**Who it is for**
- Small warehouses and parcel depots where people empty roll cages by hand. They buy through dealers, who install and service the machine.
- Product: a six-axis collaborative robot arm with its own camera and gripper, on its own stand, that unloads mixed cartons.

**What it must do**
- Carry 25 kg on the tool flange at any reach, gripper and camera counted in.
- Lift level cartons of up to 15 kg, and 200 x 200 mm ones of up to 5 kg. They stand side by side without gaps.
- Empty a roll cage of 750 x 1,100 mm, 1,510 mm high, whose open long side faces the stand. Carton tops lie 300 to 1,400 mm above the floor. Leave 250 mm between stand and cage.
- Keep hold of a carton for 10 minutes if the mains fails.

**People and site**
- No fence: it must feel a contact and stop (ISO 10218-1, ISO/TS 15066).
- A trapped person can be freed with the mains off.
- Single-phase 200 to 240 V; no compressed air. Dusty hall, arm sealed to IP54.
- Stand within 1.0 x 1.4 m; all together under 500 kg. The concrete floor may be drilled.

**Must fit**
- Tool flange to ISO 9409-1-50-4-M6.
- Arm base on four M12 bolts in a 180 mm square, as on dealers' other stands.

**Business**
- 400 a year. Cost to make: under $35,000.
- We machine and assemble automation equipment. No single tool may cost over $20,000.
- A dealer's fitter must be able to exchange any joint's drive with hand tools.

**Design reasoning**

**Where the shoulder has to stand**

I start from the cage. With the cage 280 mm beside the stand, and its middle 220 mm in front of the arm's upright axis, a small carton in the far bottom corner has its middle 1,484 mm from that axis. I want the gripper to hang on a stem, so that the wrist stays above the neighbouring cartons. Its pad then lies 515 mm below the wrist's bending axis, J5. For carton tops at 300 and 1,400 mm, J5 works between about 815 and 1,915 mm above the floor.

With the arm's base straight on a low platform, J2 would be only 560 mm up. With the last axis over the carton, and J5 185 mm beside it, the top far carton would then need √(1,472² + 1,355²) = 2,001 mm from J2 to J5. A 910 mm pedestal puts J2 at 1,470 mm, near the middle of that span, and the worst case becomes the bottom corner: √(1,472² + 655²) = 1,611 mm. An upper arm of 950 and a forearm of 750 give 1,700. A gantry over the cage would reach too, but not within a 1.0 x 1.4 m stand.

The upper arm runs beside the shoulder, 375 mm off J1, and the forearm comes back to the middle plane. In a fork, the forearm would strike the upper arm. Here it folds past, with about 28 mm between wrist and upper arm, which is room for a finger. The price is some torsion in the upper arm, and poses with the flange pointing into the shoulder, which the controller bars.

**What each joint has to give**

Stretched out level, the flange is 1.88 m from J2, so 25 kg alone asks 25 x 9.81 x 1.88 = 461 N m. I estimate another 600 for the links, about 1,060 in all. A 10 N m motor through 160:1 at 80% gives 1,280. At J3 the load asks 228 N m and the links about 125; a 3.6 N m motor gives 461.

At J4 the worst case is the carton held out sideways: 185 mm of wrist offset and 162 of hand make 15 x 9.81 x 0.347 = 51 N m, plus about 37 for wrist and hand, against 120. J5 has the same drive. J6 has 50 N m, and with a level pad it only accelerates the load. J1's motor lifts no weight either, but takes J2's drive: at 400 a year, four sizes of drive for six joints cost less than six.

Level is a real condition. With the hand pointing straight out, the middle of a 200 mm high carton is 615 mm from J5 and asks 90 N m, and hand and wrist bring that over the rating. So the controller keeps a laden pad level.

Motors that stick out beside the joints would be cheaper, but they trap hands and catch on the cage. I make each drive a hollow coaxial cartridge: frameless motor, strain wave gear, crossed roller bearing, brake and encoders, with a cable tube through the middle. The harness runs inside the whole arm, held on both sides of each joint and slack between, so that it twists instead of bending. The larger plugs don't pass the tubes and are fitted after threading.

The brakes sit on the motor shafts. J2's holds 12 x 160 = 1,920 N m, 1.8 times the stretched load.

**Feeling a contact**

Motor current is the cheap way to sense a push, but J2's gear loses 20% of 1,600 N m. That is 320 N m, or 170 N at the flange, which is too blunt beside people. So a torque sensor sits after every gear, with eight spokes, two strain gauge bridges and two separate channels behind them. In the largest, the 1,530 N m peak puts 1,530 / 0.0625 / 8 = 3,060 N on each spoke. The spokes carry the tilting moment too, hence tempered 42CrMo4. The seal at each joint's seam bypasses the sensor, so it has only a light lip without a spring.

**Links that open where the screws are**

Each link is a round tube that turns a right angle, the upper arm one at each end. Milled from a block, the upper arm would start at about 1,150 x 280 x 224 mm, or 195 kg of aluminium, which the cost aim rules out. Die casting breaks the tooling limit. Cored sand castings in A356 suit 400 a year, with walls from 15 mm at the shoulder to 8 at the wrist. At its 144 mm waist the upper arm would see 7 MPa even under the full J2 moment (1.06 million N mm / 152,000 mm³), so there stiffness and pouring set the wall. The turns, cut open for the covers, are weaker: their stress in a brake stop has to be worked out before release.

The outside of every turn is cut away on the slant and closed by a moulded PC-ABS cover on a foam gasket. With the covers off, a straight driver reaches the link screws of J2, J3 and J5, and past J3's drive those of the forearm. Each cover pulls straight off its seat, so a plain two-part mould does. The drives' own steel parts are turned, and ground where bearings, motor and gear sit.

**Holding a carton that has no gap beside it**

Clamps need gaps, and ejectors need compressed air. That leaves suction from an electric blower on the hand: 17 kPa shut, 300 l/min free. The 300 x 200 mm foam pad has 34 cells, each behind a 1.2 mm orifice. An open cell leaks less than 8 l/min, so uncovered cells need no valves. With no leakage the pad would pull 34 x 1,009 mm² x 17 kPa = 583 N. Through porous board I estimate 345 to 500 N. A 15 kg carton at 2 m/s² asks 177.

A 200 mm square carton covers at least 15 cells, for an estimated 125 N or more against 59. The camera hangs on a plate 140 mm in front of the flange's middle, so that the pad lies beside its view. A 28 Wh battery on the hand carries the 84 W blower through a mains failure.

**A stand that neither leans nor tips**

Stiffness sizes the column. A 266.7 x 6.35 mm steel tube, 861 long, leans 0.1 mrad under 1,060 N m, or 0.2 mm at the flange. A 168 mm tube of the same wall would give nearly 0.8. Foot plate and bearers bend too, and their share is still to be worked out. The base's four M12 bolts, preloaded to 45 kN, hold 4 x 45,000 x 0.127 x 0.1 = 2,290 N m by friction, against up to 1,920 from J1's brake alone. Its motor, shorted when the mains fails, adds to that, so the joint must still be calculated for both, and dowelled if it slips.

The platform is 45 x 180 aluminium profile under a 9.5 mm steel deck, sawn and screwed, with no tooling. If the mains fails at speed, J2's brake can throw 1,920 N m into the stand. Its weight, 437 kg with a 17 kg carton, resists tipping over the long edge with 437 x 9.81 x 0.45 = 1,930, which leaves nothing in hand. Ballast for a factor of 1.5 would break the mass limit, so the deck has four holes for M12 floor anchors, and the anchors are compulsory.

**Building and mending it**

Each cartridge is built and run in on the bench, held by two tie screws. It goes into its casting from the output side on one circle of screws. Then come platform, pedestal, shoulder with base, upper arm, elbow with forearm, wrist and flange. The harness is threaded as the links go on, and the covers close before the hand is fitted. A drive comes out the same way, once the link beyond it is off and the harness is drawn out of its tube. For that, plugs come off their contacts and earth lugs are crimped anew.

**Check against the brief**

- 25 kg at any reach: met on rated torque while the pad is level, at 1,060 of 1,280 N m on J2; the link masses are estimates. Gear life and the motors' heat in the sealed arm remain to be calculated.
- 15 kg cartons: payload met, as 17 kg remain after 8 kg of hand and camera. Small cartons: at least 15 cells. The controller lets the pad overhang the layer's free edge, or it would grip an equally high neighbour too. Grip on real board is to be tested.
- Cage: reach met, 1,611 of 1,700 mm at the worst corner. The gap is 280 mm. Picks close to the cage's walls are to be tested.
- Stand: met, 900 x 1,268 mm over the screw heads. Mass: met, about 420 kg.
- Grip without mains: 28 Wh / 84 W is 20 minutes, and I count on 15; to be tested. Whether lighter, faster cartons stay on the pad in a brake stop isn't shown; their top speed has to be set by that sum. The arm's own hold is missed if the mains fails at speed, for the reason below.
- Freeing a person: a battery unit on the deck opens one brake at a time, after the link is propped; to be tested.
- Contact stopping and IP54: to be tested. How fast each load may move within the force limits of ISO/TS 15066 has to be worked out first.
- Tool flange: met. Its face is the standard's 63 mm across, on a rim 6 mm high; a face of 80 mm would keep off tools that centre on the rim. J6's link screws notch this rim at eight places, by 12.2° each. That leaves 360 - 8 x 12.2 = 262° to centre on, and the screws' heads lie no higher than the rim's foot. Base bolts: met, with four 13.5 mm holes in a 180 mm square. Supply: single-phase 200 to 240 V without compressed air, met; whether the 13 A mains breaker carries the fastest moves is to be tested. At 200 V it passes 2,600 W, and the motors of J1 and J2 alone can take 2 x 10 N m x 230 rad/s = 4,600, so the controller needs a power limit, which isn't in the model yet.
- Drive exchange with hand tools: the layout allows it, but the harness makes it slow; to be tested.
- Tooling limit and $35,000: not costed, so both stay open until quotes are in. Castings, shared drives, two-part moulds and stock profile serve them.

I accept only the first of these weak spots. Cartons over 10 kg move at under 0.4 m/s, so half a turn at 1.3 m takes some 10 seconds. The joints have no hard stops, only the controller's limits. A joint that overruns tears its harness, earth wire included, so I make these limits safety-rated, on both channels: either one stops the arm. With the mains off they don't act, and a joint whose brake is opened by hand can be pushed past them. After every such release the earth of each link is therefore measured before the mains is switched on again. If the mains fails at speed, a brake can exceed its gear's peak: 1,920 against 1,530 N m at J2, and the motor, shorted by its amplifier, brakes along with it. A gear that skips teeth lets the arm fall, so a sure hold after such a stop is still missed. Either gear and torque sensor are proved for both together, or the brake is made weaker, which costs holding power. Which of the two has to be worked out before release, and the model that follows has neither. And a blower that fails still drops its carton, so nobody may stand under the load. I therefore make the site's area scanner, for which the deck has a terminal box, as compulsory as the anchors: it stops the arm before a carton comes over anyone.

design.py (build123d, millimetres) builds the pieces and their assembly, and ends with product, the parts list, where each made piece names the folder of its shop programs. Its other words: bodies: what moves as one, the first standing still; joins: how the copies of a body hold; joints: a tree, each at 0 in the pose drawn; couples: gears, screws, belts and cables; order: each copy with the way it comes from, and how far; show: about six seconds of the product at work; yearly: how many are made in a year; spec: the ratings, loads, sizes and flows of such a product; drives: what moves each axis; tools: tool points with their payload; unit: two parts of one bought reducer or screw; harnesses: wires and cables with their ends, holds and runs, cut to length. Part 1 of 5:

FILE: design.py
"""Collaborative depalletizing robot: a six-axis 25 kg arm with camera and vacuum hand, on a pedestal and platform."""

from dataclasses import dataclass, replace
from functools import cache
from math import acos, atan2, cos, degrees, hypot, pi, radians, sin, sqrt, tan, tanh

from build123d import *


# ---------------------------------------------------------------- Axes
SHOULDER_HEIGHT = 370
UPPER_ARM_LENGTH = 950
FOREARM_LENGTH = 750
WRIST_OFFSET = 185
FLANGE_DISTANCE = 180
UPPER_ARM_OFFSET = 375  # middle of the upper arm beside J1: the folded wrist passes it with room for a finger
SWING, LEAN, DROOP = 4, 5, 47

# Each drive sits on a ledge of its casting; ledge and seam are measured from where the casting's two axes cross.
LEDGE = {"J1": 235, "J2": 200, "J3": 200, "J4": 150, "J5": 88, "J6": 124}
SEAM = {"J1": 249, "J2": 200, "J3": 200, "J4": 130, "J5": 92, "J6": 124}
SEAM_GAP = 1

# ---------------------------------------------------------------- Fits and screws
PILOT_PLAY, CASTING_PLAY = 0.04, 0.12
GEAR_PLAY = 0.01  # of the ground pilots that centre the three parts of a gear
BEARING_PRESS = 0.012  # k5 seats
TUBE_PRESS, PLASTIC_PRESS = 0.05, 0.1
DOWEL_PRESS = 0.02  # reamed under size, for m6 pins
SEAL_PRESS = 0.3  # of rubber on its seat and on its land
BOND = 0.06
LEAD_IN = 0.5
PITCH = {3: 0.5, 4: 0.7, 5: 0.8, 6: 1, 8: 1.25, 10: 1.5, 12: 1.75, 14: 2}
CLEARANCE = {3: 3.4, 4: 4.5, 5: 5.5, 6: 6.6, 8: 9, 10: 11, 12: 13.5, 14: 15.5}
CAP_HEAD = {3: 5.5, 4: 7, 5: 8.5, 6: 10, 8: 13, 10: 16, 12: 18, 14: 21}  # ISO 4762
CAP_KEY = {3: 2.5, 4: 3, 5: 4, 6: 5, 8: 6, 10: 8, 12: 10, 14: 12}


@dataclass(frozen=True)
class Bolts:
    """A circle of screws, set half a step off the x axis, or in two rows about the y axis if they stand `crowded` degrees apart."""
    circle: float
    count: int
    d: int
    length: int
    crowded: float = 0

    @property
    def spots(self):
        if self.crowded:
            return tuple(polar(self.circle / 2, side + (k + 0.5 - self.count / 4) * self.crowded) for side in (90, 270) for k in range(self.count // 2))
        return tuple(polar(self.circle / 2, (k + 0.5) * 360 / self.count) for k in range(self.count))


# ---------------------------------------------------------------- Drives
# Screws in the drives are class 12.9. Threadlocker locks and seals every thread, and liquid gasket the fixed faces
GEAR_EFFICIENCY = 0.8
NUT_PITCH, THREAD_RUN_OUT = 1.5, 2.5
ROTOR_NUT_T = 6
CASE_DOWEL, CASE_DOWEL_OUT = 4, 5  # clocks a drive in its casting
SEAM_SEAL_SECTION, SEAM_SEAL_WIDTH = 2.5, 4  # the lip seal behind each joint's seam
BALL_BEARING_WIDTH = 7
SHAFT_SEAL_WIDTH = 4
V_RING_STRETCH = 0.04
BEARING_SHIM_T = 1
END_TURNS = 6
MOTOR_BACK_WALL = 9.5
BRAKE_SPIGOT, RETAINER_SPIGOT = 1.3, 2
SENSOR_SPIGOT = 1.5
SENSOR_PILOT = 4
SENSOR_SPOKES = 8
SENSOR_ROOT = 1.2  # radius from the spigot into the underside of the spokes
STANDOFF_TALL, STANDOFF_LONG, STANDOFF_SHORT, STANDOFF_STUD = 50, 12, 8, 5
WRIST_POST, WRIST_POST_STUD = 35, 8  # the standoffs behind J6, whose studs pass through the tube's carrier
STANDOFF_ANGLES = (0, 120, 240)
BOARD_T = 1.6
BRACKET_T, BRACKET_W, BRACKET_FINGER, BRACKET_TIE = 1.21, 8, 16, 12
GAUGE_T, GAUGE_SOCKET, GAUGE_SOCKET_ANGLES = 0.5, (4.2, 10.5, 4), (-45, 45)
ENCODER_HEAD, ENCODER_T = 0.9, 2
TRACKS_WIDTH, TRACKS_T = 7, 1.2  # master and nonius track side by side; in size 25 they reach in over the end of the rotor shaft
ENCODER_GAP = ENCODER_HEAD + 0.5  # from the magnet tracks to the board: each ring is slid against a feeler foil on its head, and then screwed tight
ENCODER_HUB_WALL, SET_SCREW, SET_SCREW_LENGTH = 3.5, 3, 3
ENCODER_HUBS = {"Motor": (8, 5.5, (180, 270)), "Output": (6, 3.8, (135, 225))}  # length; level and angles of the set screws
POLE_PAIR = 3
CARRIER_T, CARRIER_RIM, TUBE_STOP = 4.76, 4.5, 1.5
BUSH_FLANGE, BUSH_PLAY = (1.5, 1), 0.1
GROMMET_BORE, GROMMET_LENGTH = 5, 8
MOTOR_LEAD_HOLE, LEAD_BOSS = 7, (4, 4, 6)  # the channel under the winding, and the potted boss from which the leads enter it
EARTH_SCREW, EARTH_SCREW_LENGTH, EARTH_LUG = 4, 8, 0.8
EARTH_WASHER = (4.3, 8, 0.5)  # DIN 6797 A for M4, pressed flat: bore, outside, thickness
MOTOR_EARTH_SEAT = (10, 0.5)  # a bright spot face
BOARD_PLUGS = {"bus": (82, 7), "bridge A": (38, 7.5), "bridge B": (-38, 7.5), "brake": (-82, 6)}  # angle, and distance from the board's rim
CHANNELS = "AB"  # each has a bridge, an encoder, a processor, a supply, a bus and a brake switch of its own
BUS_NETS = ("+24V", "GND", "BRAKES", "BACKUP", *[f"BUS_{c}_{core}" for c in CHANNELS for core in ("P", "N", "SCREEN")])
GAUGE_NETS = {c: (f"+3V3_{c}", "GND", f"BRIDGE_{c}_P", f"BRIDGE_{c}_N", "GND") for c in CHANNELS}  # the last is the screen
BUS_PLUG_NETS = (*BUS_NETS, "COIL")  # the brake coil's own return, past the board's switches
LIGHT_NETS = ("GREEN", "RED", "GND")


@dataclass(frozen=True)
class Rear:
    """Board, encoder rings, tube carrier and cable bracket behind a motor."""
    name: str
    board_d: float
    board_hole: float
    bush_seat: float
    standoff_circle: float
    ring_d: float
    pole_pairs: int  # of a ring's master track; its nonius track has one fewer
    bundle_room: float


LARGE = Rear("large", board_d=98, board_hole=42, bush_seat=42, standoff_circle=84, ring_d=65, pole_pairs=64, bundle_room=6.5)
SMALL = Rear("small", board_d=71, board_hole=19.5, bush_seat=21, standoff_circle=48, ring_d=34, pole_pairs=32, bundle_room=4)


class Drive:
    """One size of joint cartridge. z = 0 is the ledge that it sits on, and +z points to the output."""

    def __init__(self, **sizes):
        vars(self).update(sizes)
        self.case_d = self.bearing_d + 3
        self.skirt_bore = self.bearing_d + 2 * SEAM_SEAL_SECTION
        self.rated = round(self.motor_torque * self.ratio * GEAR_EFFICIENCY)  # the peak is the gear's
        self.bearing_top = self.case_t + self.bearing_w
        self.seam_seal = self.case_t + self.bearing_w / 2 - 1
        self.collar_d = self.case_bolts.circle - CAP_HEAD[self.case_bolts.d] - 1
        self.tie_bolts = Bolts(self.case_bolts.circle, 2, *self.tie_screw)
        self.hub_top = self.bearing_top + self.retainer_t + self.case_bolts.d
        self.hub_face = self.hub_top - SENSOR_SPIGOT
        self.output = self.hub_top + 1 + self.sensor_t
        self.spline_bottom = self.flex_face - self.gear_length
        self.spline_top = self.spline_bottom + self.spline_w
        self.shield_top = self.spline_bottom + 2.5
        self.wave_bottom = self.shield_top + 1
        self.shaft_tip = self.spline_top + ROTOR_NUT_T
        self.motor_face = self.spline_bottom - self.shield_t
        self.front_bearing = self.spline_bottom - 3.5 - BALL_BEARING_WIDTH
        self.stator_top = self.motor_face - 2.5
        self.stator_bottom = self.stator_top - self.stator_length
        self.motor_floor = self.stator_bottom - 1.5
        self.rear_bearing = self.motor_floor - BALL_BEARING_WIDTH
        self.motor_back = self.motor_floor - MOTOR_BACK_WALL
        self.lead_level = self.motor_floor - 2.5
        self.brake_back = self.motor_back - self.brake_w
        self.shaft_end = self.brake_back - 9
        self.board_level = self.brake_back - STANDOFF_LONG
        self.board_back = self.board_level - BOARD_T
        self.carrier_back = self.board_back - STANDOFF_SHORT - CARRIER_T
        self.tube_top, self.tube_end = self.hub_face - TUBE_STOP, self.carrier_back + 1.2
        self.flex_floor = self.flex_face - self.boss_t
        self.wave_seat, self.rotor_seat, self.tail_d = self.shaft_d - 2, self.shaft_d + 3, self.shaft_d - 1
        self.tail_flats, self.wave_flats = self.tail_d - 1.5, self.shaft_thread + 0.2
        self.wave_span = self.wave_bottom - 0.5, self.spline_top - 2 * self.shaft_pitch
        self.heads_bore = max(self.stator_bore + 2, self.ball_d + 7)
        self.tube_journal = self.tube_d - PILOT_PLAY
        self.gauge_radius = (self.sensor_ring + self.sensor_rim - 2) / 4


SIZE_50 = Drive(
    name="50", ratio=160, motor_torque=10, rpm=2200, amps=8.2, peak=1530, brake_torque=12, brake_amps=0.7, rear=LARGE,
    bearing_d=204, bearing_split=164, bearing_bore=140, bearing_w=25, case_t=8, pilot_d=174, retainer_t=4,
    land_d=150, seal_d=170, seal_w=8, nut_d=130, flex_face=24, gear_length=64, flex_d=127, boss_d=80, boss_t=8, clamp_d=83, clamp_t=5, clamp_edge=2.5,
    spline_d=170, spline_w=25, shield_t=5, motor_flange=8, motor_d=135, stator_d=126, stator_bore=80, stator_length=50,
    shaft_d=50, shaft_bore=40, shaft_thread=46, shaft_pitch=1, sleeve_d=55, shaft_seal_d=63, ball_bearing="6810", ball_d=65,
    plug="Mega-Fit 2x2", socket=(14, 15, 14), earth_angle=35, lead_angle=-90, brake_d=104, brake_w=25, tube_stock=38.1, tube_d=37.5, tube_bore=32,
    sensor_d=176, sensor_t=20, sensor_ring=114, sensor_rim=136, spoke=8, dowel=8, link_wall=14, ledge_depth=28,
    case_bolts=Bolts(190, 12, 8, 55), tie_screw=(5, 35), spline_bolts=Bolts(150, 12, 8, 50), flex_bolts=Bolts(60, 8, 14, 30),
    sensor_bolts=Bolts(94, 12, 10, 35), link_bolts=Bolts(156, 12, 10, 30), brake_bolts=Bolts(92, 3, 5, 25),
    grams=dict(outer=1850, inner=1100, spline=1650, flex=470, wave=950, stator=2650, rotor=735, brake=1090, disc=75, ball=52))
SIZE_40 = Drive(
    name="40", ratio=160, motor_torque=3.6, rpm=3200, amps=4, peak=800, brake_torque=5, brake_amps=0.45, rear=LARGE,
    bearing_d=160, bearing_split=127, bearing_bore=110, bearing_w=20, case_t=7, pilot_d=138, retainer_t=3,
    land_d=118, seal_d=132, seal_w=6, nut_d=100, flex_face=19, gear_length=53, flex_d=102, boss_d=64, boss_t=6, clamp_d=68, clamp_t=5, clamp_edge=2.5,
    spline_d=135, spline_w=20, shield_t=5, motor_flange=6, motor_d=108, stator_d=100, stator_bore=64, stator_length=38,
    shaft_d=40, shaft_bore=32, shaft_thread=36, shaft_pitch=1, sleeve_d=45, shaft_seal_d=52, ball_bearing="6808", ball_d=52,
    plug="Micro-Fit 2x2", socket=(7.5, 10, 10), earth_angle=40, lead_angle=-90, brake_d=96, brake_w=20, tube_stock=28.575, tube_d=28, tube_bore=25,
    sensor_d=136, sensor_t=16, sensor_ring=91, sensor_rim=106, spoke=5, dowel=6, link_wall=12, ledge_depth=24,
    case_bolts=Bolts(150, 12, 6, 45), tie_screw=(4, 28), spline_bolts=Bolts(120, 12, 6, 40), flex_bolts=Bolts(50, 8, 10, 25),
    sensor_bolts=Bolts(74, 12, 8, 30), link_bolts=Bolts(121, 12, 8, 25), brake_bolts=Bolts(84, 3, 4, 20),
    grams=dict(outer=950, inner=480, spline=850, flex=270, wave=520, stator=1250, rotor=340, brake=750, disc=70, ball=33))
SIZE_25 = Drive(
    name="25", ratio=120, motor_torque=1.25, rpm=3600, amps=2.6, peak=215, brake_torque=2, brake_amps=0.35, rear=SMALL,
    bearing_d=108, bearing_split=84, bearing_bore=70, bearing_w=15, case_t=5, pilot_d=89, retainer_t=3,
    land_d=76, seal_d=86, seal_w=5, nut_d=65, flex_face=15, gear_length=37, flex_d=63, boss_d=40, boss_t=4, clamp_d=42, clamp_t=3, clamp_edge=1.5,
    spline_d=85, spline_w=12, shield_t=4, motor_flange=4, motor_d=66, stator_d=60, stator_bore=39, stator_length=34,
    shaft_d=25, shaft_bore=19.5, shaft_thread=22, shaft_pitch=0.75, sleeve_d=29, shaft_seal_d=38, ball_bearing="6805", ball_d=37,
    plug="Micro-Fit 2x2", socket=(7.5, 10, 10), earth_angle=90, lead_angle=-135, brake_d=64, brake_w=16, tube_stock=17.462, tube_d=17, tube_bore=15,
    sensor_d=90, sensor_t=12, sensor_ring=57, sensor_rim=70, spoke=4, dowel=4, link_wall=8, ledge_depth=16,
    case_bolts=Bolts(100, 12, 4, 30), tie_screw=(3, 22), spline_bolts=Bolts(75, 16, 4, 25), flex_bolts=Bolts(30, 8, 6, 16),
    sensor_bolts=Bolts(46, 9, 5, 20), link_bolts=Bolts(80, 8, 5, 16), brake_bolts=Bolts(50, 3, 3, 20),
    grams=dict(outer=380, inner=200, spline=210, flex=70, wave=140, stator=380, rotor=100, brake=300, disc=20, ball=22))
SIZE_20 = Drive(
    name="20", ratio=100, motor_torque=0.62, rpm=3000, amps=1.5, peak=105, brake_torque=0.6, brake_amps=0.25, rear=SMALL,
    bearing_d=93, bearing_split=70, bearing_bore=58, bearing_w=13, case_t=5, pilot_d=74, retainer_t=3,
    land_d=63, seal_d=72, seal_w=5, nut_d=52, flex_face=14, gear_length=33, flex_d=51, boss_d=32, boss_t=4, clamp_d=33.5, clamp_t=2, clamp_edge=1,
    spline_d=70, spline_w=10, shield_t=3, motor_flange=3, motor_d=55, stator_d=50, stator_bore=33, stator_length=30,
    shaft_d=20, shaft_bore=15, shaft_thread=17, shaft_pitch=0.5, sleeve_d=24, shaft_seal_d=32, ball_bearing="6804", ball_d=32,
    plug="Micro-Fit 2x2", socket=(7.5, 10, 10), earth_angle=90, lead_angle=-135, brake_d=55, brake_w=15, tube_stock=12.7, tube_d=12.5, tube_bore=10.5,
    sensor_d=76, sensor_t=10, sensor_ring=46, sensor_rim=58, spoke=3, dowel=4, link_wall=10, ledge_depth=17,
    case_bolts=Bolts(85, 8, 4, 30), tie_screw=(3, 20), spline_bolts=Bolts(62, 16, 3, 20), flex_bolts=Bolts(24, 8, 5, 14),
    sensor_bolts=Bolts(37, 8, 4, 18), link_bolts=Bolts(67, 8, 4, 16), brake_bolts=Bolts(42, 3, 3, 16),
    grams=dict(outer=260, inner=120, spline=130, flex=45, wave=90, stator=230, rotor=60, brake=190, disc=14, ball=18))
DRIVE = {"J1": SIZE_50, "J2": SIZE_50, "J3": SIZE_40, "J4": SIZE_25, "J5": SIZE_25, "J6": SIZE_20}
# Standoffs under the cable brackets: tall where an axis passes half a turn each way, to give the harness more length to twist in.
REAR_POSTS = dict.fromkeys(DRIVE, 0) | {"J6": WRIST_POST}
FRONT_POSTS = {"J1": STANDOFF_LONG, "J2": STANDOFF_LONG, "J3": STANDOFF_TALL, "J4": STANDOFF_TALL, "J5": STANDOFF_LONG}


# ---------------------------------------------------------------- Links
@dataclass(frozen=True)
class Turn:
    """A round link turning a right angle at the origin, from its leg along +x into its leg along +y."""
    radius: float
    back: float  # radius of the outside of the turn
    throat: float  # radius of its inside
    x_leg: tuple  # (distance, radius) rows
    y_leg: tuple
    cover_angle: float  # of the cover's seat to the y leg
    cover_offset: float
    cover_screws: tuple  # (along, across) on the seat, and their mirror images
    crown: float = 0  # how much squarer than an ellipse the back of the turn is


SHOULDER = Turn(112, 62, 24, ((300, 112),), ((300, 112),), 45, 12, ((-105, 79), (0, 102), (98, 68)), crown=1.6)
CROWN_STATIONS = (-35, 45, 180)  # where the crown begins, is fullest and ends
ARM_ROOT = Turn(110, 70, 28, ((95, 103), (220, 91), (350, 80), (475, 74), (590, 72)), ((70, 112), (200, 112)), 60, 20, ((-74, 70), (115, 58)))
ARM_HEAD = Turn(88, 58, 30, ((95, 86), (220, 79), (360, 72), (475, 74), (600, 80)), ((220, 88),), 60, 16, ((-44, 64), (97, 47)))
ELBOW = Turn(90, 88, 18, ((60, 88), (130, 80), (200, 74)), ((100, 89), (175, 88), (240, 88)), 45, 10, ((-75, 54), (73, 54)))
ARM_TIP = Turn(66, 64, 16, ((80, 64), (200, 62), (320, 62), (440, 66), (510, 70), (576, 76), (640, 82)), ((50, 65), (92, 62), (150, 61)), 45, 4, ((-54, 39), (54, 38)))
WRIST = Turn(62, 60, 14, ((50, 60), (100, 56), (170, 56)), ((150, 62),), 45, 4, ((-52, 35), (50, 35)))
WALL = {"shoulder": 15, "upper arm": 12, "elbow": 11, "forearm": 10, "wrist": 8}
CAST_STOCK, DRAFT, BACK_FACING = 2.5, 2, 5
COVER_WALL = 2.8
COVER_GATE = (5, 1.8)  # a flat on the rim, where the gate is cut off
COVER_SCREW, COVER_SCREW_LENGTH, COVER_FLOOR, COVER_WELL = 4, 12, 3, 9
COVER_BOSS, COVER_BOSS_DEPTH = 14, 18
GASKET_T, GASKET_FITTED, COVER_STOP = 1.5, 1, 8  # closed-cell foam; a collar round each screw ends the squeeze
EARTH_BOSSES = {"Shoulder": (-50, 86), "Elbow": (88, 0), "Forearm": (0, 48)}  # on the seats of these covers, inside their gaskets
TIE_BRIDGE, TIE_BRIDGE_BAR = (44, 44), 8  # handles cast inside the arms for the harness
TIE_BRIDGES = {"upper arm": ((220, -80), (770, -70)), "forearm": ((100, -55),)}
LENS_LENGTH, LENS_WIDTH, LENS_SHIFT = 140, 28, 10
LIGHT_BOARD, LIGHT_LEVEL, LIGHT_SCREWS = (56, 56), 92, ((0, -22), (0, 22))
RING_WALL = 3
BASE_RING_WIDTH, WRIST_RING_WIDTH = 51, 22
FOREARM_ROOT = 174  # from J3
FOREARM_SPIGOT_D, ELBOW_NOSE_D = 120, 111
FOREARM_BOLTS, FOREARM_SINK = Bolts(132, 8, 6, 50, crowded=18), 7  # a straight driver passes the J3 drive on both sides
ACCESS_HOLE, ACCESS_PLUG = 11, 8  # in the elbow, behind each of these screws

# ---------------------------------------------------------------- Base
BASE_D, BASE_FOOT, BASE_HEIGHT, BASE_NECK = 296, 22, 120, 96
BASE_BOLT_SQUARE, BASE_BOLT_SEAT = 180, 24  # four M12
BASE_WASHER = (13, 20, 2)  # ISO 7092 for M12: bore, outside, thickness
BASE_HOLLOW_D = 196
BOX_FRONT, BOX_WIDTH, BOX_HEIGHT, BOX_WALL = 156, 116, 68, 14  # connector box
PANEL_LEVEL, PANEL_WINDOW, PANEL_SCREWS = 33, (66, 36), (83, 32)  # for a heavy-duty connector, size 10 B
SOCKET_FLANGE, BASE_SOCKET, BASE_PLUG = (93, 43, 5), (73, 43, 29), (73, 43, 60)
BASE_MODULES = {"power": (-8, 29), "signal": (15, 14.5)}  # middle and width of the two inserts
BASE_CONTACTS = {"power": (5, 4), "signal": (6, 6)}
GLAND, GLAND_PITCH = (26, 20), 38
BASE_EARTH = (-24, 112)  # under the roof of the connector box

# ---------------------------------------------------------------- Tool flange, ISO 9409-1-50-4-M6
TOOL_BOLTS = Bolts(50, 4, 6, 16)
TOOL_RECESS_D, TOOL_RECESS_DEPTH, TOOL_DOWEL = 31.5, 5, 6
TOOL_FLANGE_D, TOOL_FACE_D, TOOL_FACE_STEP = 110, 63, 6  # the link screws notch the rim, and their heads end level with its foot
TOOL_POCKET_D, TOOL_POCKET_DEPTH, TOOL_LEAD_HOLE = 56, 8, 4.8
TOOL_SOCKET_ANGLES, TOOL_SOCKET_LEVEL, TOOL_SOCKET_SEAT, TOOL_SOCKET_HEIGHT = (225, 315), 5.5, 54, 12
TOOL_SOCKET_THREADS, TOOL_SOCKET_PITCH = {"pump": 12, "camera": 8}, 1  # M12 x 1 of IEC 61076-2-101, M8 x 1 of IEC 61076-2-104

# ---------------------------------------------------------------- Hand; its origin is the middle of the flange, z up
STEM_OFFSET, STEM_SIDE, STEM_LENGTH, STEM_BORES = 162, 40, 310, 28
HAND_ARM_T, HAND_ARM_WIDTH, HAND_ARM_RISE, HAND_ARM_HEEL = 16, 64, 22, 40
HAND_ARM_RISER, HAND_SINK = (-80, -62), 6.5
PLATE = (300, 200, 17)
PLATE_CORNER, PLENUM, PLENUM_DEPTH, PLENUM_ISLAND = 10, (260, 170), 12, 56
PLENUM_POST, PLENUM_POSTS = 14, ((100, 19), (100, -19), (-100, 19), (-100, -19), (0, 57), (0, -57), (-60, -57))
ORIFICE_T, ORIFICE_D = 1.52, 1.2
SHEET_SCREW, SHEET_SCREW_LENGTH, SHEET_STOP = 3, 8, 6  # in the outer cells; a collar round each ends the gasket's squeeze
SHEET_SCREW_PATTERNS = ((80, 176.6), (240, 176.6), (266.6, 76))
SWITCH_AT, SWITCH, SWITCH_THREAD, SENSE_HOLE = (-31, 44), (12, 28), (5, 5), 4  # the vacuum switch, over a cell that the least carton covers and no flap's gap crosses
FOAM_T, FOAM_SQUEEZE = 12, 3.5
CELL, CELL_PITCH, CELLS = (33, 31, 4), (40, 38), (7, 5)
PUMP, PUMP_FLANGE, PUMP_MOTOR = (70, 96, 52), (130, 5), (34, 112)
PUMP_X, PUMP_PORT, PUMP_SCREWS, PUMP_EXHAUST = 58, 16, ((0, -57), (0, 57)), (-6, 20)
PORT_SEAL = (22, 2)
PUMP_SOCKETS = {"supply": (12, (-18, -32)), "switch": (8, (-18, 36))}  # thread and place
BUFFER, BUFFER_AT, BUFFER_SCREWS, BUFFER_SINK = (80, 90, 46), (-3, -83), ((-33, 38), (33, -38)), 6  # under the hand's arm, behind the camera
CAMERA = (162, 70, 228)
CAMERA_X, CAMERA_TOP = -11, 84
CAMERA_PLATE_Y, CAMERA_PLATE_T, CAMERA_EAR = -140, 9.53, 32  # so far out that the suction plate lies beside the 60 x 45 degree field of view
CAMERA_SCREWS = ((-50, -45), (50, -45), (-50, -115), (50, -115))
CAMERA_SOCKET = (11, -164)  # on its back
CAMERA_PLATE_SCREWS = (-40, -10, 20)
CAMERA_WINDOWS = (((CAMERA_X, 42), (136, 58)), ((0, -80), (74, 100)))  # middle and size

# ---------------------------------------------------------------- Stand
PLATFORM = (900, 1250)
PLATFORM_Y, END_CAP_T = -155, 3
RAIL_W, RAIL_H, RAIL_BORE = 45, 180, 6.8
SLOT_MOUTH, SLOT_LIP, SLOT_WIDTH, SLOT_DEPTH = 10, 4, 20, 12.5
DECK_T = 9.53
BEARER_X = 305
JOINING_PLATE, JOINING_PITCH = (190, 76, 4.76), 75
PEDESTAL_HEIGHT, COLUMN_D, COLUMN_WALL = 910, 266.7, 6.35
HEAD_D, HEAD_T, HEAD_BORE = 300, 30, 120
FOOT = (660, 400, 19.05)
FOOT_SCREW_PITCH, DECK_SCREW_PITCH = 110, 390
PAD, PAD_LEVEL, PAD_HOLES = (88.9, 25.4, 6.35, 100), 665, (50, 60)
CONTROLLER, CONTROLLER_AT = (410, 277, 370), (78, -382)
CONTROLLER_GLANDS = {"power": (-30, 30), "signal": (-70, 25), "tablet": (-75, 70)}
TABLET, TABLET_CABLE = (250, 170, 45), 5000
HOLDER, HOLDER_T, HOLDER_SLOT, HOLDER_LEVEL = (178, 52), 1.9, 16, 620  # the tablet's tray behind the column, inside
HOLDER_BACK, HOLDER_FRONT, HOLDER_SIDE, HOLDER_SPACER = 95, 42, 25, (15, 50)
RELEASE_CASE, RELEASE_CASE_AT = (110, 80, 80), (405, 300)
STOP_BOX, STOP_BOX_AT = (80, 60, 70), (-415, 315)
ROBOT_CABLES = {"power": 17, "signal": 13}
CLIP_T, CLIP_WIDTH, CLIP_REACH = 2, 16, 19
COMPUTER, COMPUTER_AT = (196, 325, 510), (-272, -378)
CABINET_EAR, CABINET_EAR_INSET = (22, 30, 3), 25
ANCHOR_PATTERN, ANCHOR_HOLE = (732, 1080), 14  # for the four M12 floor anchors of the site

# ---------------------------------------------------------------- What the robot works on
CAGE, CAGE_AT, CAGE_PALLET_H = (750, 1100, 1510), (-1105, -220), 160
CAGE_BARS, CAGE_PLATE, CAGE_LATCH = (175, 505, 970, 1235), (250, 190), (65, 95)
CARTONS = {"Tall carton": (290, 430, 420), "Flat carton": (280, 430, 170), "Brown carton": (290, 430, 180), "Wide carton": (320, 430, 390), "Low carton": (320, 430, 140), "Small carton": (195, 200, 125)}

DECK_TOP = RAIL_H + DECK_T
MOUNT_LEVEL = DECK_TOP + PEDESTAL_HEIGHT
COLUMN_LENGTH = PEDESTAL_HEIGHT - HEAD_T - FOOT[2]
PAD_FACE = sqrt((COLUMN_D / 2) ** 2 - (PAD[0] / 2 - PAD[2]) ** 2) + PAD[1]
STEM_TOP = HAND_ARM_RISE - HAND_ARM_T
PLATE_TOP = STEM_TOP - STEM_LENGTH
RAIL_LEVELS = [RAIL_W * (k - 1.5) for k in range(4)]
ON_FLOOR = (Align.CENTER, Align.CENTER, Align.MIN)
HANGING = (Align.CENTER, Align.CENTER, Align.MAX)


# ================================================================ Features
def polar(radius, angle):
    return radius * cos(radians(angle)), radius * sin(radians(angle))


def corners(width, height):
    return tuple((i * width / 2, j * height / 2) for i, j in ((-1, -1), (1, -1), (1, 1), (-1, 1)))


def top(z):
    return Plane.XY.offset(z)


def underside(z):
    return Plane((0, 0, z), (1, 0, 0), (0, 0, -1))


def chamfered(outline):
    """(radius, z) points of a turned outline of (diameter, z) corners; a third number chamfers that corner."""
    points = []
    for k, (d, z, *edge) in enumerate(outline):
        for other in (outline[k - 1], outline[(k + 1) % len(outline)]) if edge else ():
            share = edge[0] / hypot((other[0] - d) / 2, other[1] - z)
            points.append(((d + (other[0] - d) * share) / 2, z + (other[1] - z) * share))
        if not edge:
            points.append((d / 2, z))
    return points


def half_section(outline):
    return Face(Wire.make_polygon([(r, 0, z) for r, z in chamfered(outline)]))


def solid_of(outline, seam=0):
    return Solid.revolve(half_section(outline), 360, Axis.Z).rotate(Axis.Z, seam)


def ring(bore, d, z0, z1):
    return [(bore, z0), (d, z0), (d, z1), (bore, z1)]


@dataclass(frozen=True)
class Holes:
    """Like holes that go into a face: drilled, tapped or reamed, with a counterbore (diameter, depth) if sunk."""
    face: Plane
    spots: tuple
    d: float
    depth: float
    kind: str = "drill"
    blind: bool = False
    sunk: tuple = ()
    fine: float = 0  # a thread's pitch, if it isn't the coarse one
    flat: bool = False  # whether the floor must be so

    @property
    def pitch(self):
        return self.fine or PITCH.get(self.d, 0)

    @property
    def drill_d(self):
        return round({"tap": self.d - self.pitch + 0.01, "ream": self.d - 0.2, "drill": self.d}[self.kind], 1)

    @property
    def drill_depth(self):
        return self.depth + self.blind * {"tap": 2 * self.pitch, "ream": 1, "drill": 0}[self.kind]

    def at(self, place):
        return replace(self, face=Plane(place * self.face.location))

    def cutters(self):
        steps = [self.sunk] * bool(self.sunk) + [(self.d, self.depth)] + [(self.drill_d, self.drill_depth)] * (self.drill_depth > self.depth)
        outline = [(0, 0)]
        for d, depth in steps:
            outline += [(d, outline[-1][1]), (d, -depth)]
        hole = solid_of([*outline, (0, outline[-1][1])])
        return [self.face.location * Pos(x, y) * hole for x, y in self.spots]


def drill(*patterns):
    """Cuts hole patterns in the part being built."""
    if patterns:
        add([cutter for holes in patterns for cutter in holes.cutters()], mode=Mode.SUBTRACT)


def clear_for(bolts, face, depth, sunk=0):
    return Holes(face, bolts.spots, CLEARANCE[bolts.d], depth, sunk=(CAP_HEAD[bolts.d] + 1, sunk) if sunk else ())


def tapped_for(bolts, face, depth, blind=False):
    return Holes(face, bolts.spots, bolts.d, depth, "tap", blind)


def turned(outline, holes=()):
    with BuildPart() as piece:
        revolve(half_section(outline), Axis.Z)
        drill(*holes)
    return piece.part


# ================================================================ Skin of the links
def leg_radius(turn, rows, distance):
    """A smooth curve through a leg's rows that never overshoots them."""
    rows = [(0, turn.radius), *rows]
    distance = min(max(distance, 0), rows[-1][0])
    rates = [(b[1] - a[1]) / (b[0] - a[0]) for a, b in zip(rows, rows[1:])]
    slopes = [0, *(2 * p * q / (p + q) if p * q > 0 else 0 for p, q in zip(rates, rates[1:])), rates[-1]]
    k = max(i for i in range(len(rates)) if rows[i][0] <= distance)
    span = rows[k + 1][0] - rows[k][0]
    t = (distance - rows[k][0]) / span
    return (1 - t) ** 2 * ((1 + 2 * t) * rows[k][1] + t * span * slopes[k]) + t * t * ((3 - 2 * t) * rows[k + 1][1] + (t - 1) * span * slopes[k + 1])


def turn_section(turn, station, wall):
    """Back point, throat point, half height and fullness of the section at a station: negative on the x leg, positive on the y leg."""
    ease = 1.3 * (turn.radius + (1 - pi / 4) * turn.throat)
    ends = []
    for side, bend in ((-1, turn.back), (1, turn.throat)):
        centre = side * turn.radius + bend
        run = station - (centre - bend * pi / 4) * tanh(station / ease)
        angle = min(max(run / bend + pi / 4, 0), pi / 2)
        straight = abs(run - (angle - pi / 4) * bend)
        x = centre - bend * sin(angle) + straight * (run < 0)
        y = centre - bend * cos(angle) + straight * (run > 0)
        swell_x = leg_radius(turn, turn.y_leg, y) - turn.radius - wall
        swell_y = leg_radius(turn, turn.x_leg, x) - turn.radius - wall
        ends.append(Vector(x + side * swell_x * sin(angle), y + side * swell_y * cos(angle)))
    middle = (ends[0] + ends[1]) / 2
    first, fullest, last = CROWN_STATIONS
    share = max(min((station - first) / (fullest - first), (last - station) / (last - fullest)), 0)
    return *ends, leg_radius(turn, turn.x_leg if station < 0 else turn.y_leg, abs(middle.X - middle.Y)) - wall, 2 + turn.crown * sin(share * pi / 2) ** 2


def oval(back, throat, height, fullness):
    """A section in four quarters of six steps each: an ellipse, squarer at its back if the fullness is over 2."""
    middle, step = (back + throat) / 2, pi / 12

    def spoke(k):
        c, s = cos(k * step), sin(k * step)
        power = fullness if c > 0 else 2
        return ((back - middle) * c + Vector(0, 0, height * s)) / (abs(c) ** power + abs(s) ** power) ** (1 / power)

    return Wire([Edge.make_spline([middle + spoke(first + k) for k in range(7)], [spoke(first + 6) * step, spoke(first + 12) * step], parameters=list(range(7)), scale=False)
                 for first in range(0, 24, 6)])


def stations(start, end, step):
    count = round(abs(end - start) / step)
    return [start + (end - start) * k / count for k in range(count + 1)]


@cache
def skin(link, wall=0):
    """A link's outer body, or the room inside a wall. It runs on past both mouths, which are cut square later."""
    past = 22 + wall
    if link == "upper arm":
        flipped = lambda p: Vector(UPPER_ARM_LENGTH - p.X, p.Y)
        root = [turn_section(ARM_ROOT, s, wall) for s in stations(UPPER_ARM_OFFSET - SEAM["J2"] + past, -UPPER_ARM_LENGTH / 2, 19)]
        head = [turn_section(ARM_HEAD, s, wall) for s in stations(-UPPER_ARM_LENGTH / 2, UPPER_ARM_OFFSET - SEAM["J3"] + past, 19)]
        sections = root + [(flipped(back), flipped(throat), *rest) for back, throat, *rest in head[1:]]
    else:
        turn, x_end, y_end = {"shoulder": (SHOULDER, SEAM["J1"], SEAM["J2"]), "elbow": (ELBOW, LEDGE["J4"], SEAM["J3"]),
                              "forearm": (ARM_TIP, FOREARM_LENGTH - FOREARM_ROOT, SEAM["J5"]), "wrist": (WRIST, SEAM["J6"], WRIST_OFFSET - SEAM["J5"])}[link]
        sections = [turn_section(turn, s, wall) for s in stations(-x_end - past, y_end + past, 16)]
    return Solid.make_loft([oval(*section) for section in sections])


# ================================================================ Where links, joints and covers lie
def frame(origin, x_dir, y_dir):
    return Plane(origin, x_dir, Vector(x_dir).cross(Vector(y_dir))).location


def facing(origin, z_dir, x_dir):
    return Plane(origin, x_dir, z_dir).location


UP_THE_ARM = Vector(-sin(radians(LEAN)), 0, cos(radians(LEAN)))
DOWN_THE_FOREARM = Vector(-cos(radians(DROOP)), 0, -sin(radians(DROOP)))
J2_POINT = Vector(0, 0, SHOULDER_HEIGHT)
J3_POINT = J2_POINT + UP_THE_ARM * UPPER_ARM_LENGTH
J5_POINT = J3_POINT + DOWN_THE_FOREARM * FOREARM_LENGTH
SWUNG = Pos(0, 0, MOUNT_LEVEL) * Rot(0, 0, SWING)
LINK_AT = {
    "stand": Pos(0, 0, MOUNT_LEVEL),
    "shoulder": SWUNG * frame(J2_POINT, (0, 0, -1), (0, 1, 0)),
    "upper arm": SWUNG * frame(J2_POINT + (0, UPPER_ARM_OFFSET, 0), UP_THE_ARM, (0, -1, 0)),
    "elbow": SWUNG * frame(J3_POINT, DOWN_THE_FOREARM, (0, 1, 0)),
    "forearm": SWUNG * frame(J5_POINT, -DOWN_THE_FOREARM, (0, 1, 0)),
    "wrist": SWUNG * frame(J5_POINT + (0, WRIST_OFFSET, 0), (0, 0, -1), (0, -1, 0)),
    "hand": SWUNG * Pos(J5_POINT + (0, WRIST_OFFSET, -FLANGE_DISTANCE)),
}
# For each joint: the link that houses the drive, then the link on its output, each with the drive's place in that link.
HOUSED = {
    "J1": ("shoulder", facing((LEDGE["J1"], 0, 0), (1, 0, 0), (0, -1, 0))),
    "J2": ("shoulder", facing((0, LEDGE["J2"], 0), (0, 1, 0), (-1, 0, 0))),
    "J3": ("elbow", facing((0, LEDGE["J3"], 0), (0, 1, 0), (-1, 0, 0))),
    "J4": ("elbow", facing((LEDGE["J4"], 0, 0), (1, 0, 0), (0, -1, 0))),
    "J5": ("forearm", facing((0, LEDGE["J5"], 0), (0, 1, 0), (-1, 0, 0))),
    "J6": ("wrist", facing((LEDGE["J6"], 0, 0), (1, 0, 0), (0, -1, 0))),
}
DRIVEN = {
    "J1": ("stand", facing((0, 0, SHOULDER_HEIGHT - LEDGE["J1"]), (0, 0, -1), (0, 1, 0))),
    "J2": ("upper arm", facing((0, UPPER_ARM_OFFSET - LEDGE["J2"], 0), (0, -1, 0), (1, 0, 0))),
    "J3": ("upper arm", facing((UPPER_ARM_LENGTH, UPPER_ARM_OFFSET - LEDGE["J3"], 0), (0, -1, 0), (-1, 0, 0))),
    "J4": ("forearm", facing((FOREARM_LENGTH - LEDGE["J4"], 0, 0), (-1, 0, 0), (0, -1, 0))),
    "J5": ("wrist", facing((0, WRIST_OFFSET - LEDGE["J5"], 0), (0, -1, 0), (-1, 0, 0))),
    "J6": ("hand", facing((0, 0, FLANGE_DISTANCE - LEDGE["J6"]), (0, 0, -1), (1, 0, 0))),
}
COVERS = {"Shoulder": ("shoulder", SHOULDER), "Arm root": ("upper arm", ARM_ROOT), "Arm head": ("upper arm", ARM_HEAD),
          "Elbow": ("elbow", ELBOW), "Forearm": ("forearm", ARM_TIP), "Wrist": ("wrist", WRIST)}


def cover_seat(cover, lift=0):
    """The slanted face of the casting that a cover closes; x runs toward the x leg, z out of the casting."""
    turn = COVERS[cover][1]
    hand, start = (-1, UPPER_ARM_LENGTH) if turn is ARM_HEAD else (1, 0)
    c, s = polar(1, turn.cover_angle)
    return Plane((start, 0, 0), (hand * s, -c, 0), (-hand * c, -s, 0)).offset(turn.cover_offset + lift)


def cover_screws(cover):
    return tuple((along, side * across) for along, across in COVERS[cover][1].cover_screws for side in (-1, 1))


# ================================================================ Castings
@dataclass(frozen=True)
class Mouth:
    """An open end of a casting, in the coordinates of its drive."""
    joint: str
    place: Location
    plug: list  # where the core leaves the casting solid
    seats: list  # the machined faces, from the outside of the casting to its hollow
    holes: list

    @property
    def cut(self):
        beyond = self.plug[-1][1]
        return [(0, beyond), (self.seats[0][0], beyond), *self.seats, (0, self.seats[-1][1])]


MOUTH_D = {"J1": 2 * SHOULDER.radius, "J2": 2 * SHOULDER.radius, "J3": 2 * ARM_HEAD.radius, "J4": 2 * leg_radius(ELBOW, ELBOW.x_leg, SEAM["J4"]),
           "J5": 2 * WRIST.radius, "J6": 2 * leg_radius(WRIST, WRIST.x_leg, SEAM["J6"])}
RING_WIDTH = {"J1": BASE_RING_WIDTH, "J6": WRIST_RING_WIDTH}


def dowel_hole(s, face, depth, blind=False, play=0):
    return Holes(face, ((s.link_bolts.circle / 2, 0),), s.dowel + play, depth, "ream", blind)


def case_dowel_hole(s, face, depth, blind=False, play=0):
    return Holes(face, ((s.case_bolts.circle / 2, 0),), CASE_DOWEL + play, depth, "ream", blind)


def drive_mouth(joint):
    """Ledge, pilot bore and dowel hole for a drive."""
    s, end, wide = DRIVE[joint], SEAM[joint] - LEDGE[joint], MOUTH_D[joint] + 8
    deep = max(s.ledge_depth, 12 - end)
    thread = s.case_bolts.length - s.bearing_top - s.retainer_t + 2
    holes = [tapped_for(s.case_bolts, top(0), thread, blind=True), case_dowel_hole(s, top(0), CASE_DOWEL_OUT + 1, blind=True, play=0.03)]
    seats = [(wide, end)]
    if joint in RING_WIDTH:
        spigot = MOUTH_D[joint] - 2 * RING_WALL - 0.1
        seats = [(wide, end - RING_WIDTH[joint]), (spigot, end - RING_WIDTH[joint]), (spigot, end)]
    if end > 0:
        seats += [(s.skirt_bore, end), (s.skirt_bore, 0)]
    if end < 0:  # a nose inside the forearm ring, with holes round it for the forearm's screws and their driver
        seats += [(ELBOW_NOSE_D, end), (ELBOW_NOSE_D, 0)]
        holes.append(Holes(top(end), FOREARM_BOLTS.spots, ACCESS_HOLE, deep + end + 10))
    seats += [(s.pilot_d, 0, LEAD_IN), (s.pilot_d, -deep - 1)]
    return Mouth(joint, HOUSED[joint][1], [(0, -deep), (s.pilot_d + 6, -deep), (wide, -deep - 10), (wide, 120), (0, 120)], seats, holes)


def link_socket(s, end):
    """The skirt over a drive's bearing with the shoulder for its seal, and the pilot and face that sit on its torque sensor."""
    shoulder, neck = s.seam_seal + SEAM_SEAL_WIDTH, s.bearing_d + 2
    return [(s.skirt_bore, end, LEAD_IN), (s.skirt_bore, shoulder), (neck, shoulder), (neck, s.hub_top + 2), (s.sensor_d + 8, s.hub_top + 2),
            (s.sensor_d + 8, s.output - SENSOR_PILOT), (s.sensor_d, s.output - SENSOR_PILOT, LEAD_IN), (s.sensor_d, s.output)]


def link_holes(s):
    return [clear_for(s.link_bolts, underside(s.output), s.link_wall), dowel_hole(s, underside(s.output), s.link_wall, play=0.03)]


def output_mouth(joint):
    """The flange by which a link is screwed to a drive's output."""
    s, wide = DRIVE[joint], MOUTH_D[joint] + 8
    if joint == "J4":
        end, back = FOREARM_ROOT - LEDGE[joint], s.output + s.link_wall
        return Mouth(joint, DRIVEN[joint][1], [(0, back), (wide, back), (wide, -120), (0, -120)],
                     [(wide + 12, end), (FOREARM_SPIGOT_D, end, LEAD_IN), (FOREARM_SPIGOT_D, back + 1)], [tapped_for(FOREARM_BOLTS, underside(end), 16, blind=True)])
    end, back = SEAM[joint] - LEDGE[joint] + SEAM_GAP, s.output + s.link_wall
    land = s.link_bolts.circle + CAP_HEAD[s.link_bolts.d] + 3
    seats = [(wide, end), *link_socket(s, end), (s.sensor_rim, s.output), (s.sensor_rim, back), (land, back), (land, back + BACK_FACING)]
    return Mouth(joint, DRIVEN[joint][1], [(0, back + CAST_STOCK), (land + 6, back + CAST_STOCK), (wide, s.output - 4), (wide, -120), (0, -120)], seats, link_holes(s))


def mouths(link):
    return [drive_mouth(j) for j in HOUSED if HOUSED[j][0] == link] + [output_mouth(j) for j in DRIVEN if DRIVEN[j][0] == link]


def covers_of(link):
    return [cover for cover in COVERS if COVERS[cover][0] == link]


def cover_threads(cover):
    return Holes(cover_seat(cover), cover_screws(cover), COVER_SCREW, COVER_SCREW_LENGTH - 2, "tap", blind=True)


def earth_thread(link):
    """Each link has an earth screw of its own: on a boss under its cover, or between the screws of its flange."""
    if (cover := link.capitalize()) in EARTH_BOSSES:
        return Holes(cover_seat(cover), (EARTH_BOSSES[cover],), EARTH_SCREW, EARTH_SCREW_LENGTH, "tap", blind=True)
    joint = next(joint for joint in DRIVEN if DRIVEN[joint][0] == link)
    s = DRIVE[joint]
    return Holes(underside(s.output), ((-s.link_bolts.circle / 2, 0),), EARTH_SCREW, s.link_wall, "tap").at(DRIVEN[joint][1])


def cast_bosses(cover):
    return cover_screws(cover) + ((EARTH_BOSSES[cover],) if cover in EARTH_BOSSES else ())


def boss_outlines(spots, width):
    """Screw bosses, each running out into the wall."""
    with BuildSketch(mode=Mode.PRIVATE) as bosses:
        for spot in spots:
            outward = Vector(spot[0], spot[1] * 1.8).normalized()
            SlotCenterPoint(Vector(spot) + outward * 12, spot, width)
    return bosses.sketch


def beyond_seat(cover, lift=0):
    return Solid.make_box(520, 300, 200, Plane(cover_seat(cover, lift).location * Pos(-260, -150)))

@cache
def hollow(link, less=0):
    """The cored room of a casting, between the flanges at its mouths."""
    room = skin(link, WALL[link] + less)
    with BuildPart() as core:
        add(room)
        add([mouth.place * solid_of(mouth.plug, seam=40) for mouth in mouths(link)], mode=Mode.SUBTRACT)
        bosses = [cover_seat(cover, 12) * Solid.extrude(boss, (0, 0, -COVER_BOSS_DEPTH - 12)) for cover in covers_of(link) for boss in boss_outlines(cast_bosses(cover), COVER_BOSS).faces()]
        add(bosses, mode=Mode.SUBTRACT)
        if link in TIE_BRIDGES:
            with BuildSketch(top(-TIE_BRIDGE_BAR / 2)):
                with Locations(*TIE_BRIDGES[link]):
                    RectangleRounded(*TIE_BRIDGE, 12)
                    RectangleRounded(*[side - 2 * TIE_BRIDGE_BAR for side in TIE_BRIDGE], 4, mode=Mode.SUBTRACT)
            extrude(amount=TIE_BRIDGE_BAR, mode=Mode.SUBTRACT)
    return core.part


def link_casting(link):
    outside, room = skin(link), hollow(link)
    with BuildPart() as casting:
        add(outside)
        add([room, *map(beyond_seat, covers_of(link))], mode=Mode.SUBTRACT)
        add([mouth.place * solid_of(mouth.cut, seam=30) for mouth in mouths(link)], mode=Mode.SUBTRACT)
        drill(*map(cover_threads, covers_of(link)), *[holes.at(mouth.place) for mouth in mouths(link) for holes in mouth.holes], earth_thread(link))
    return casting.part


@cache
def make_shoulder():
    return link_casting("shoulder")


@cache
def make_upper_arm():
    return link_casting("upper arm")


@cache
def make_elbow():
    return link_casting("elbow")


@cache
def make_forearm():
    return link_casting("forearm")


@cache
def make_wrist():
    return link_casting("wrist")


PANEL_FACE = Plane((0, BOX_FRONT, PANEL_LEVEL), (-1, 0, 0), (0, 1, 0))
BASE_CEILING = SHOULDER_HEIGHT - LEDGE["J1"] - SIZE_50.output - SIZE_50.link_wall - CAST_STOCK
BASE_BOLT_HOLES = Holes(top(BASE_NECK), corners(BASE_BOLT_SQUARE, BASE_BOLT_SQUARE), CLEARANCE[12], BASE_NECK, sunk=(22, BASE_NECK - BASE_BOLT_SEAT))
PANEL_THREADS = Holes(PANEL_FACE, corners(*PANEL_SCREWS), 4, 9, "tap", blind=True)
EARTH_THREAD = Holes(Plane((*BASE_EARTH, BASE_CEILING), (1, 0, 0), (0, 0, -1)), ((0, 0),), EARTH_SCREW, EARTH_SCREW_LENGTH, "tap", blind=True)


def base_body(stock=0):
    """The flared base and its connector box as cast, with stock on the faces that are milled."""
    slope, foot, neck = tan(radians(DRAFT)), BASE_D / 2, SHOULDER.radius
    with BuildPart() as body:
        with BuildSketch(Plane.XZ):
            with BuildLine():
                rim = Polyline((0, -stock), (foot + stock * slope, -stock), (foot - BASE_FOOT * slope, BASE_FOOT))
                flare = RadiusArc(rim @ 1, (neck + (BASE_HEIGHT - BASE_NECK) * slope, BASE_NECK), 105)
                Polyline(flare @ 1, (neck - stock * slope, BASE_HEIGHT + stock), (0, BASE_HEIGHT + stock), (0, -stock))
            make_face()
        revolve(axis=Axis.Z)
        with BuildSketch(Plane.XZ) as box:
            with Locations((0, -stock)):
                Trapezoid(BOX_WIDTH + 2 * stock * slope, BOX_HEIGHT + stock, 90 - DRAFT, align=(Align.CENTER, Align.MIN))
            fillet(box.vertices().group_by(Axis.Y)[-1], 8)
        extrude(amount=-BOX_FRONT - 2 * stock)
    return body.part


def base_hollow():
    with BuildPart() as room:
        with BuildSketch(top(BASE_CEILING)):
            Circle(BASE_HOLLOW_D / 2)
            RectangleRounded(BOX_WIDTH - 2 * BOX_WALL - 4, BOX_FRONT - BOX_WALL, 6, align=(Align.CENTER, Align.MIN))
        extrude(amount=-BASE_CEILING - 2 * CAST_STOCK)
    return room.part


@cache
def make_base():
    body, room, mouth = base_body(), base_hollow(), output_mouth("J1")
    with BuildPart() as base:
        add(body)
        add(room, mode=Mode.SUBTRACT)
        add(mouth.place * solid_of(mouth.cut), mode=Mode.SUBTRACT)
        with BuildSketch(PANEL_FACE):
            RectangleRounded(*PANEL_WINDOW, 8)
        extrude(amount=-BOX_WALL - 4, mode=Mode.SUBTRACT)
        drill(BASE_BOLT_HOLES, PANEL_THREADS, EARTH_THREAD, *[holes.at(mouth.place) for holes in mouth.holes])
    return base.part


# ================================================================ Covers, rings and light
def on_cover(cover, shape):
    """A shape of the link, in the coordinates of its cover: the rim on z = 0, the dome above."""
    return shape.transform_shape(cover_seat(cover, GASKET_FITTED).forward_transform)


def cover_room(cover):
    """The inside of a cover, less its bosses."""
    room = on_cover(cover, skin(COVERS[cover][0], COVER_WALL) & beyond_seat(cover, -1))
    with BuildPart() as inside:
        add(room)
        extrude(top(-4) * boss_outlines(cover_screws(cover), COVER_WELL + 4), 110, (0, 0, 1), taper=-1, mode=Mode.SUBTRACT)
        if cover == "Shoulder":
            with Locations(*[(x, y, LIGHT_LEVEL) for x, y in LIGHT_SCREWS]):
                Cone(2.8, 3.5, 45, align=ON_FLOOR, mode=Mode.SUBTRACT)
                Cone(1.25, 1.1, 9, align=ON_FLOOR)
    return inside.part.solids().sort_by(SortBy.VOLUME)[-1]


def cover_rim(cover):
    seat = cover_seat(cover, GASKET_FITTED)
    return seat.to_local_coords((skin(COVERS[cover][0]) & Face.make_rect(520, 300, seat)).faces()[0])


def cover_gate(cover):
    """The point of a cover's rim at which it is widest."""
    return max(cover_rim(cover).outer_wire().positions([k / 720 for k in range(720)]), key=lambda p: p.Y) + (0, 0.1, 0)


def cover_dome(cover):
    """The outside of a cover, with the wells and collars for its screws."""
    dome, gate = on_cover(cover, skin(COVERS[cover][0]) & beyond_seat(cover, GASKET_FITTED)), cover_gate(cover)
    with BuildPart() as outside:
        add(dome)
        with Locations(gate):
            Box(COVER_GATE[0], COVER_WALL / 2, COVER_GATE[1], align=(Align.CENTER, Align.MAX, Align.MIN))
        with Locations(*cover_screws(cover)):
            hole = CLEARANCE[COVER_SCREW]
            Cone(COVER_STOP / 2 - 0.1, COVER_STOP / 2, GASKET_FITTED, align=HANGING)
            add(solid_of([(0, -GASKET_FITTED), (hole, -GASKET_FITTED), (hole, COVER_FLOOR), (COVER_WELL, COVER_FLOOR), (COVER_WELL + 200 * tan(radians(1)), 100), (0, 100)]), mode=Mode.SUBTRACT)
    return outside.part


def lens_window(play=0):
    """The slot for the status lens, wider toward the outside."""
    with BuildPart() as window:
        with BuildSketch(top(30)):
            with Locations((LENS_SHIFT, 0)):
                SlotOverall(LENS_LENGTH - 5 - play, LENS_WIDTH - 5 - play)
        extrude(amount=110, taper=-DRAFT)
    return window.part


@cache
def make_cover(cover):
    dome, room, window = cover_dome(cover), cover_room(cover), lens_window()
    with BuildPart() as shell:
        add(dome)
        add(room, mode=Mode.SUBTRACT)
        if cover == "Shoulder":
            add(window, mode=Mode.SUBTRACT)
    return shell.part


@cache
def make_status_lens():
    outside, inside, window = on_cover("Shoulder", skin("shoulder")), on_cover("Shoulder", skin("shoulder", COVER_WALL)), lens_window(0.2)
    with BuildPart() as lens:
        add(window)
        add(outside, mode=Mode.INTERSECT)
        add(inside, mode=Mode.SUBTRACT)
    return lens.part


@cache
def make_gasket(cover):
    link, seat = COVERS[cover][0], cover_seat(cover)
    rim, opening = cover_rim(cover), seat.to_local_coords((skin(link, WALL[link]) & Face.make_rect(520, 300, seat)).faces()[0])
    bosses = boss_outlines(cover_screws(cover), COVER_BOSS)
    with BuildPart() as gasket:
        with BuildSketch():
            add(rim)
            add(opening - bosses, mode=Mode.SUBTRACT)
            with Locations(*cover_screws(cover)):
                Circle(COVER_STOP / 2 + 0.1, mode=Mode.SUBTRACT)
        extrude(amount=GASKET_T)
    return gasket.part


@cache
def make_light_board():
    with BuildPart() as board:
        with BuildSketch():
            Rectangle(*LIGHT_BOARD)
            with Locations(*LIGHT_SCREWS):
                Circle(1.6, mode=Mode.SUBTRACT)
        extrude(amount=BOARD_T)
    return board.part


def trim_ring(joint):
    d, width = MOUTH_D[joint], RING_WIDTH[joint]
    screws = [Holes(Plane((*polar(d / 2, angle), -width / 2), (0, 0, 1), (*polar(1, angle), 0)), ((0, 0),), 3, RING_WALL + 0.5, "tap") for angle in (120, 240)]
    return [(d - 2 * RING_WALL, -width, LEAD_IN), (d, -width, 0.3), (d, 0, LEAD_IN), (d - 2 * RING_WALL, 0, 0.3)], screws


@cache
def make_trim_ring(joint):
    return turned(*trim_ring(joint))


def forearm_ring():
    """The green ring at J4 is the flange between the torque sensor and the forearm."""
    s, start, end = DRIVE["J4"], SEAM["J4"] + SEAM_GAP - LEDGE["J4"], FOREARM_ROOT - LEDGE["J4"]
    back, spigot = s.output + s.link_wall, FOREARM_SPIGOT_D - CASTING_PLAY
    outline = [(MOUTH_D["J4"], start, LEAD_IN), (2 * leg_radius(ARM_TIP, ARM_TIP.x_leg, FOREARM_LENGTH - FOREARM_ROOT), end, 0.3), (spigot, end), (spigot, back, 1),
               (s.sensor_rim, back, LEAD_IN), (s.sensor_rim, s.output), *link_socket(s, start)[::-1]]
    return outline, [*link_holes(s), clear_for(FOREARM_BOLTS, underside(start), end - start, sunk=FOREARM_SINK)]


@cache
def make_forearm_ring():
    return turned(*forearm_ring())


def tool_flange():
    s, face = DRIVE["J6"], FLANGE_DISTANCE - LEDGE["J6"]
    floor = s.output + TOOL_POCKET_DEPTH
    outline = [(TOOL_FLANGE_D, SEAM_GAP, LEAD_IN), (TOOL_FLANGE_D, face - TOOL_FACE_STEP, 2), (TOOL_FACE_D, face - TOOL_FACE_STEP), (TOOL_FACE_D, face, LEAD_IN),
               (TOOL_RECESS_D, face, LEAD_IN), (TOOL_RECESS_D, face - TOOL_RECESS_DEPTH), (0, face - TOOL_RECESS_DEPTH), (0, floor),
               (TOOL_POCKET_D, floor), (TOOL_POCKET_D, s.output), *link_socket(s, SEAM_GAP)[::-1]]
    holes = [clear_for(s.link_bolts, top(face), face - s.output, sunk=face - s.output - s.link_wall), tapped_for(TOOL_BOLTS, top(face), 8, blind=True),
             Holes(top(face), ((TOOL_BOLTS.circle / 2, 0),), TOOL_DOWEL, 7, "ream", blind=True), dowel_hole(s, underside(s.output), 6, blind=True, play=0.03)]
    for seat, d in zip(tool_socket_seats(), TOOL_SOCKET_THREADS.values()):
        holes += [Holes(seat.offset(2), ((0, 0),), TOOL_LEAD_HOLE, TOOL_SOCKET_SEAT + 3 - TOOL_POCKET_D / 2, sunk=(d + 5, 2)), Holes(seat, ((0, 0),), d, 8, "tap", blind=True, fine=TOOL_SOCKET_PITCH)]
    return outline, holes


def tool_socket_seats():
    return [Plane((*polar(TOOL_SOCKET_SEAT, angle), SIZE_20.output + TOOL_SOCKET_LEVEL), (0, 0, 1), (*polar(1, angle), 0)) for angle in TOOL_SOCKET_ANGLES]


@cache
def make_tool_flange():
    return turned(*tool_flange())


# ================================================================ Made pieces of a drive
def gear_case(s):
    """Carries the output bearing above and the circular spline below."""
    low, rim, pilot, spline = s.spline_top - 3, s.seam_seal - 1.5, s.pilot_d - CASTING_PLAY, s.spline_d + GEAR_PLAY
    outline = [(spline, low, 0.3), (pilot, low, LEAD_IN), (pilot, 0), (s.case_d, 0, LEAD_IN), (s.case_d, rim, 0.3), (s.bearing_d, rim, 0.3), (s.bearing_d, s.case_t),
               (s.bearing_split + 2, s.case_t), (s.bearing_split + 2, s.case_t - 1), (s.land_d + 3, s.case_t - 1), (s.land_d + 3, s.case_t - 4),
               (s.flex_d + 3, s.case_t - 4), (s.flex_d + 3, s.spline_top), (spline, s.spline_top)]
    thread = s.spline_bolts.length - s.motor_flange - s.shield_t - s.spline_w + 2
    return outline, [clear_for(s.case_bolts, underside(0), s.case_t), tapped_for(s.spline_bolts, underside(s.spline_top), thread, blind=True),
                     tapped_for(s.tie_bolts, underside(0), s.case_t), case_dowel_hole(s, underside(0), s.case_t, play=-DOWEL_PRESS)]


@cache
def make_gear_case(s):
    return turned(*gear_case(s))


def outer_retainer(s):
    """Clamps the bearing's outer ring and holds the output seal. Its chamfer leads the lip of the seam's seal onto that ring."""
    seat, face, floor, rim, spigot = s.bearing_top, s.bearing_top + s.retainer_t, s.hub_top - s.seal_w, s.bearing_d, s.collar_d - PILOT_PLAY
    relief = max(s.bearing_split + 2, s.seal_d)
    outline = [(relief, seat - RETAINER_SPIGOT), (spigot, seat - RETAINER_SPIGOT, 0.3), (spigot, seat), (rim, seat), (rim, face - 2), (rim - 1.2, face), (s.collar_d, face),
               (s.collar_d, s.hub_top, LEAD_IN), (s.seal_d, s.hub_top, LEAD_IN), (s.seal_d, floor), (s.seal_d - 4, floor), (s.seal_d - 4, seat + 0.6), (relief, seat + 0.6)]
    return outline, [clear_for(bolts, top(face), s.retainer_t) for bolts in (s.case_bolts, s.tie_bolts)]


@cache
def make_outer_retainer(s):
    return turned(*outer_retainer(s))
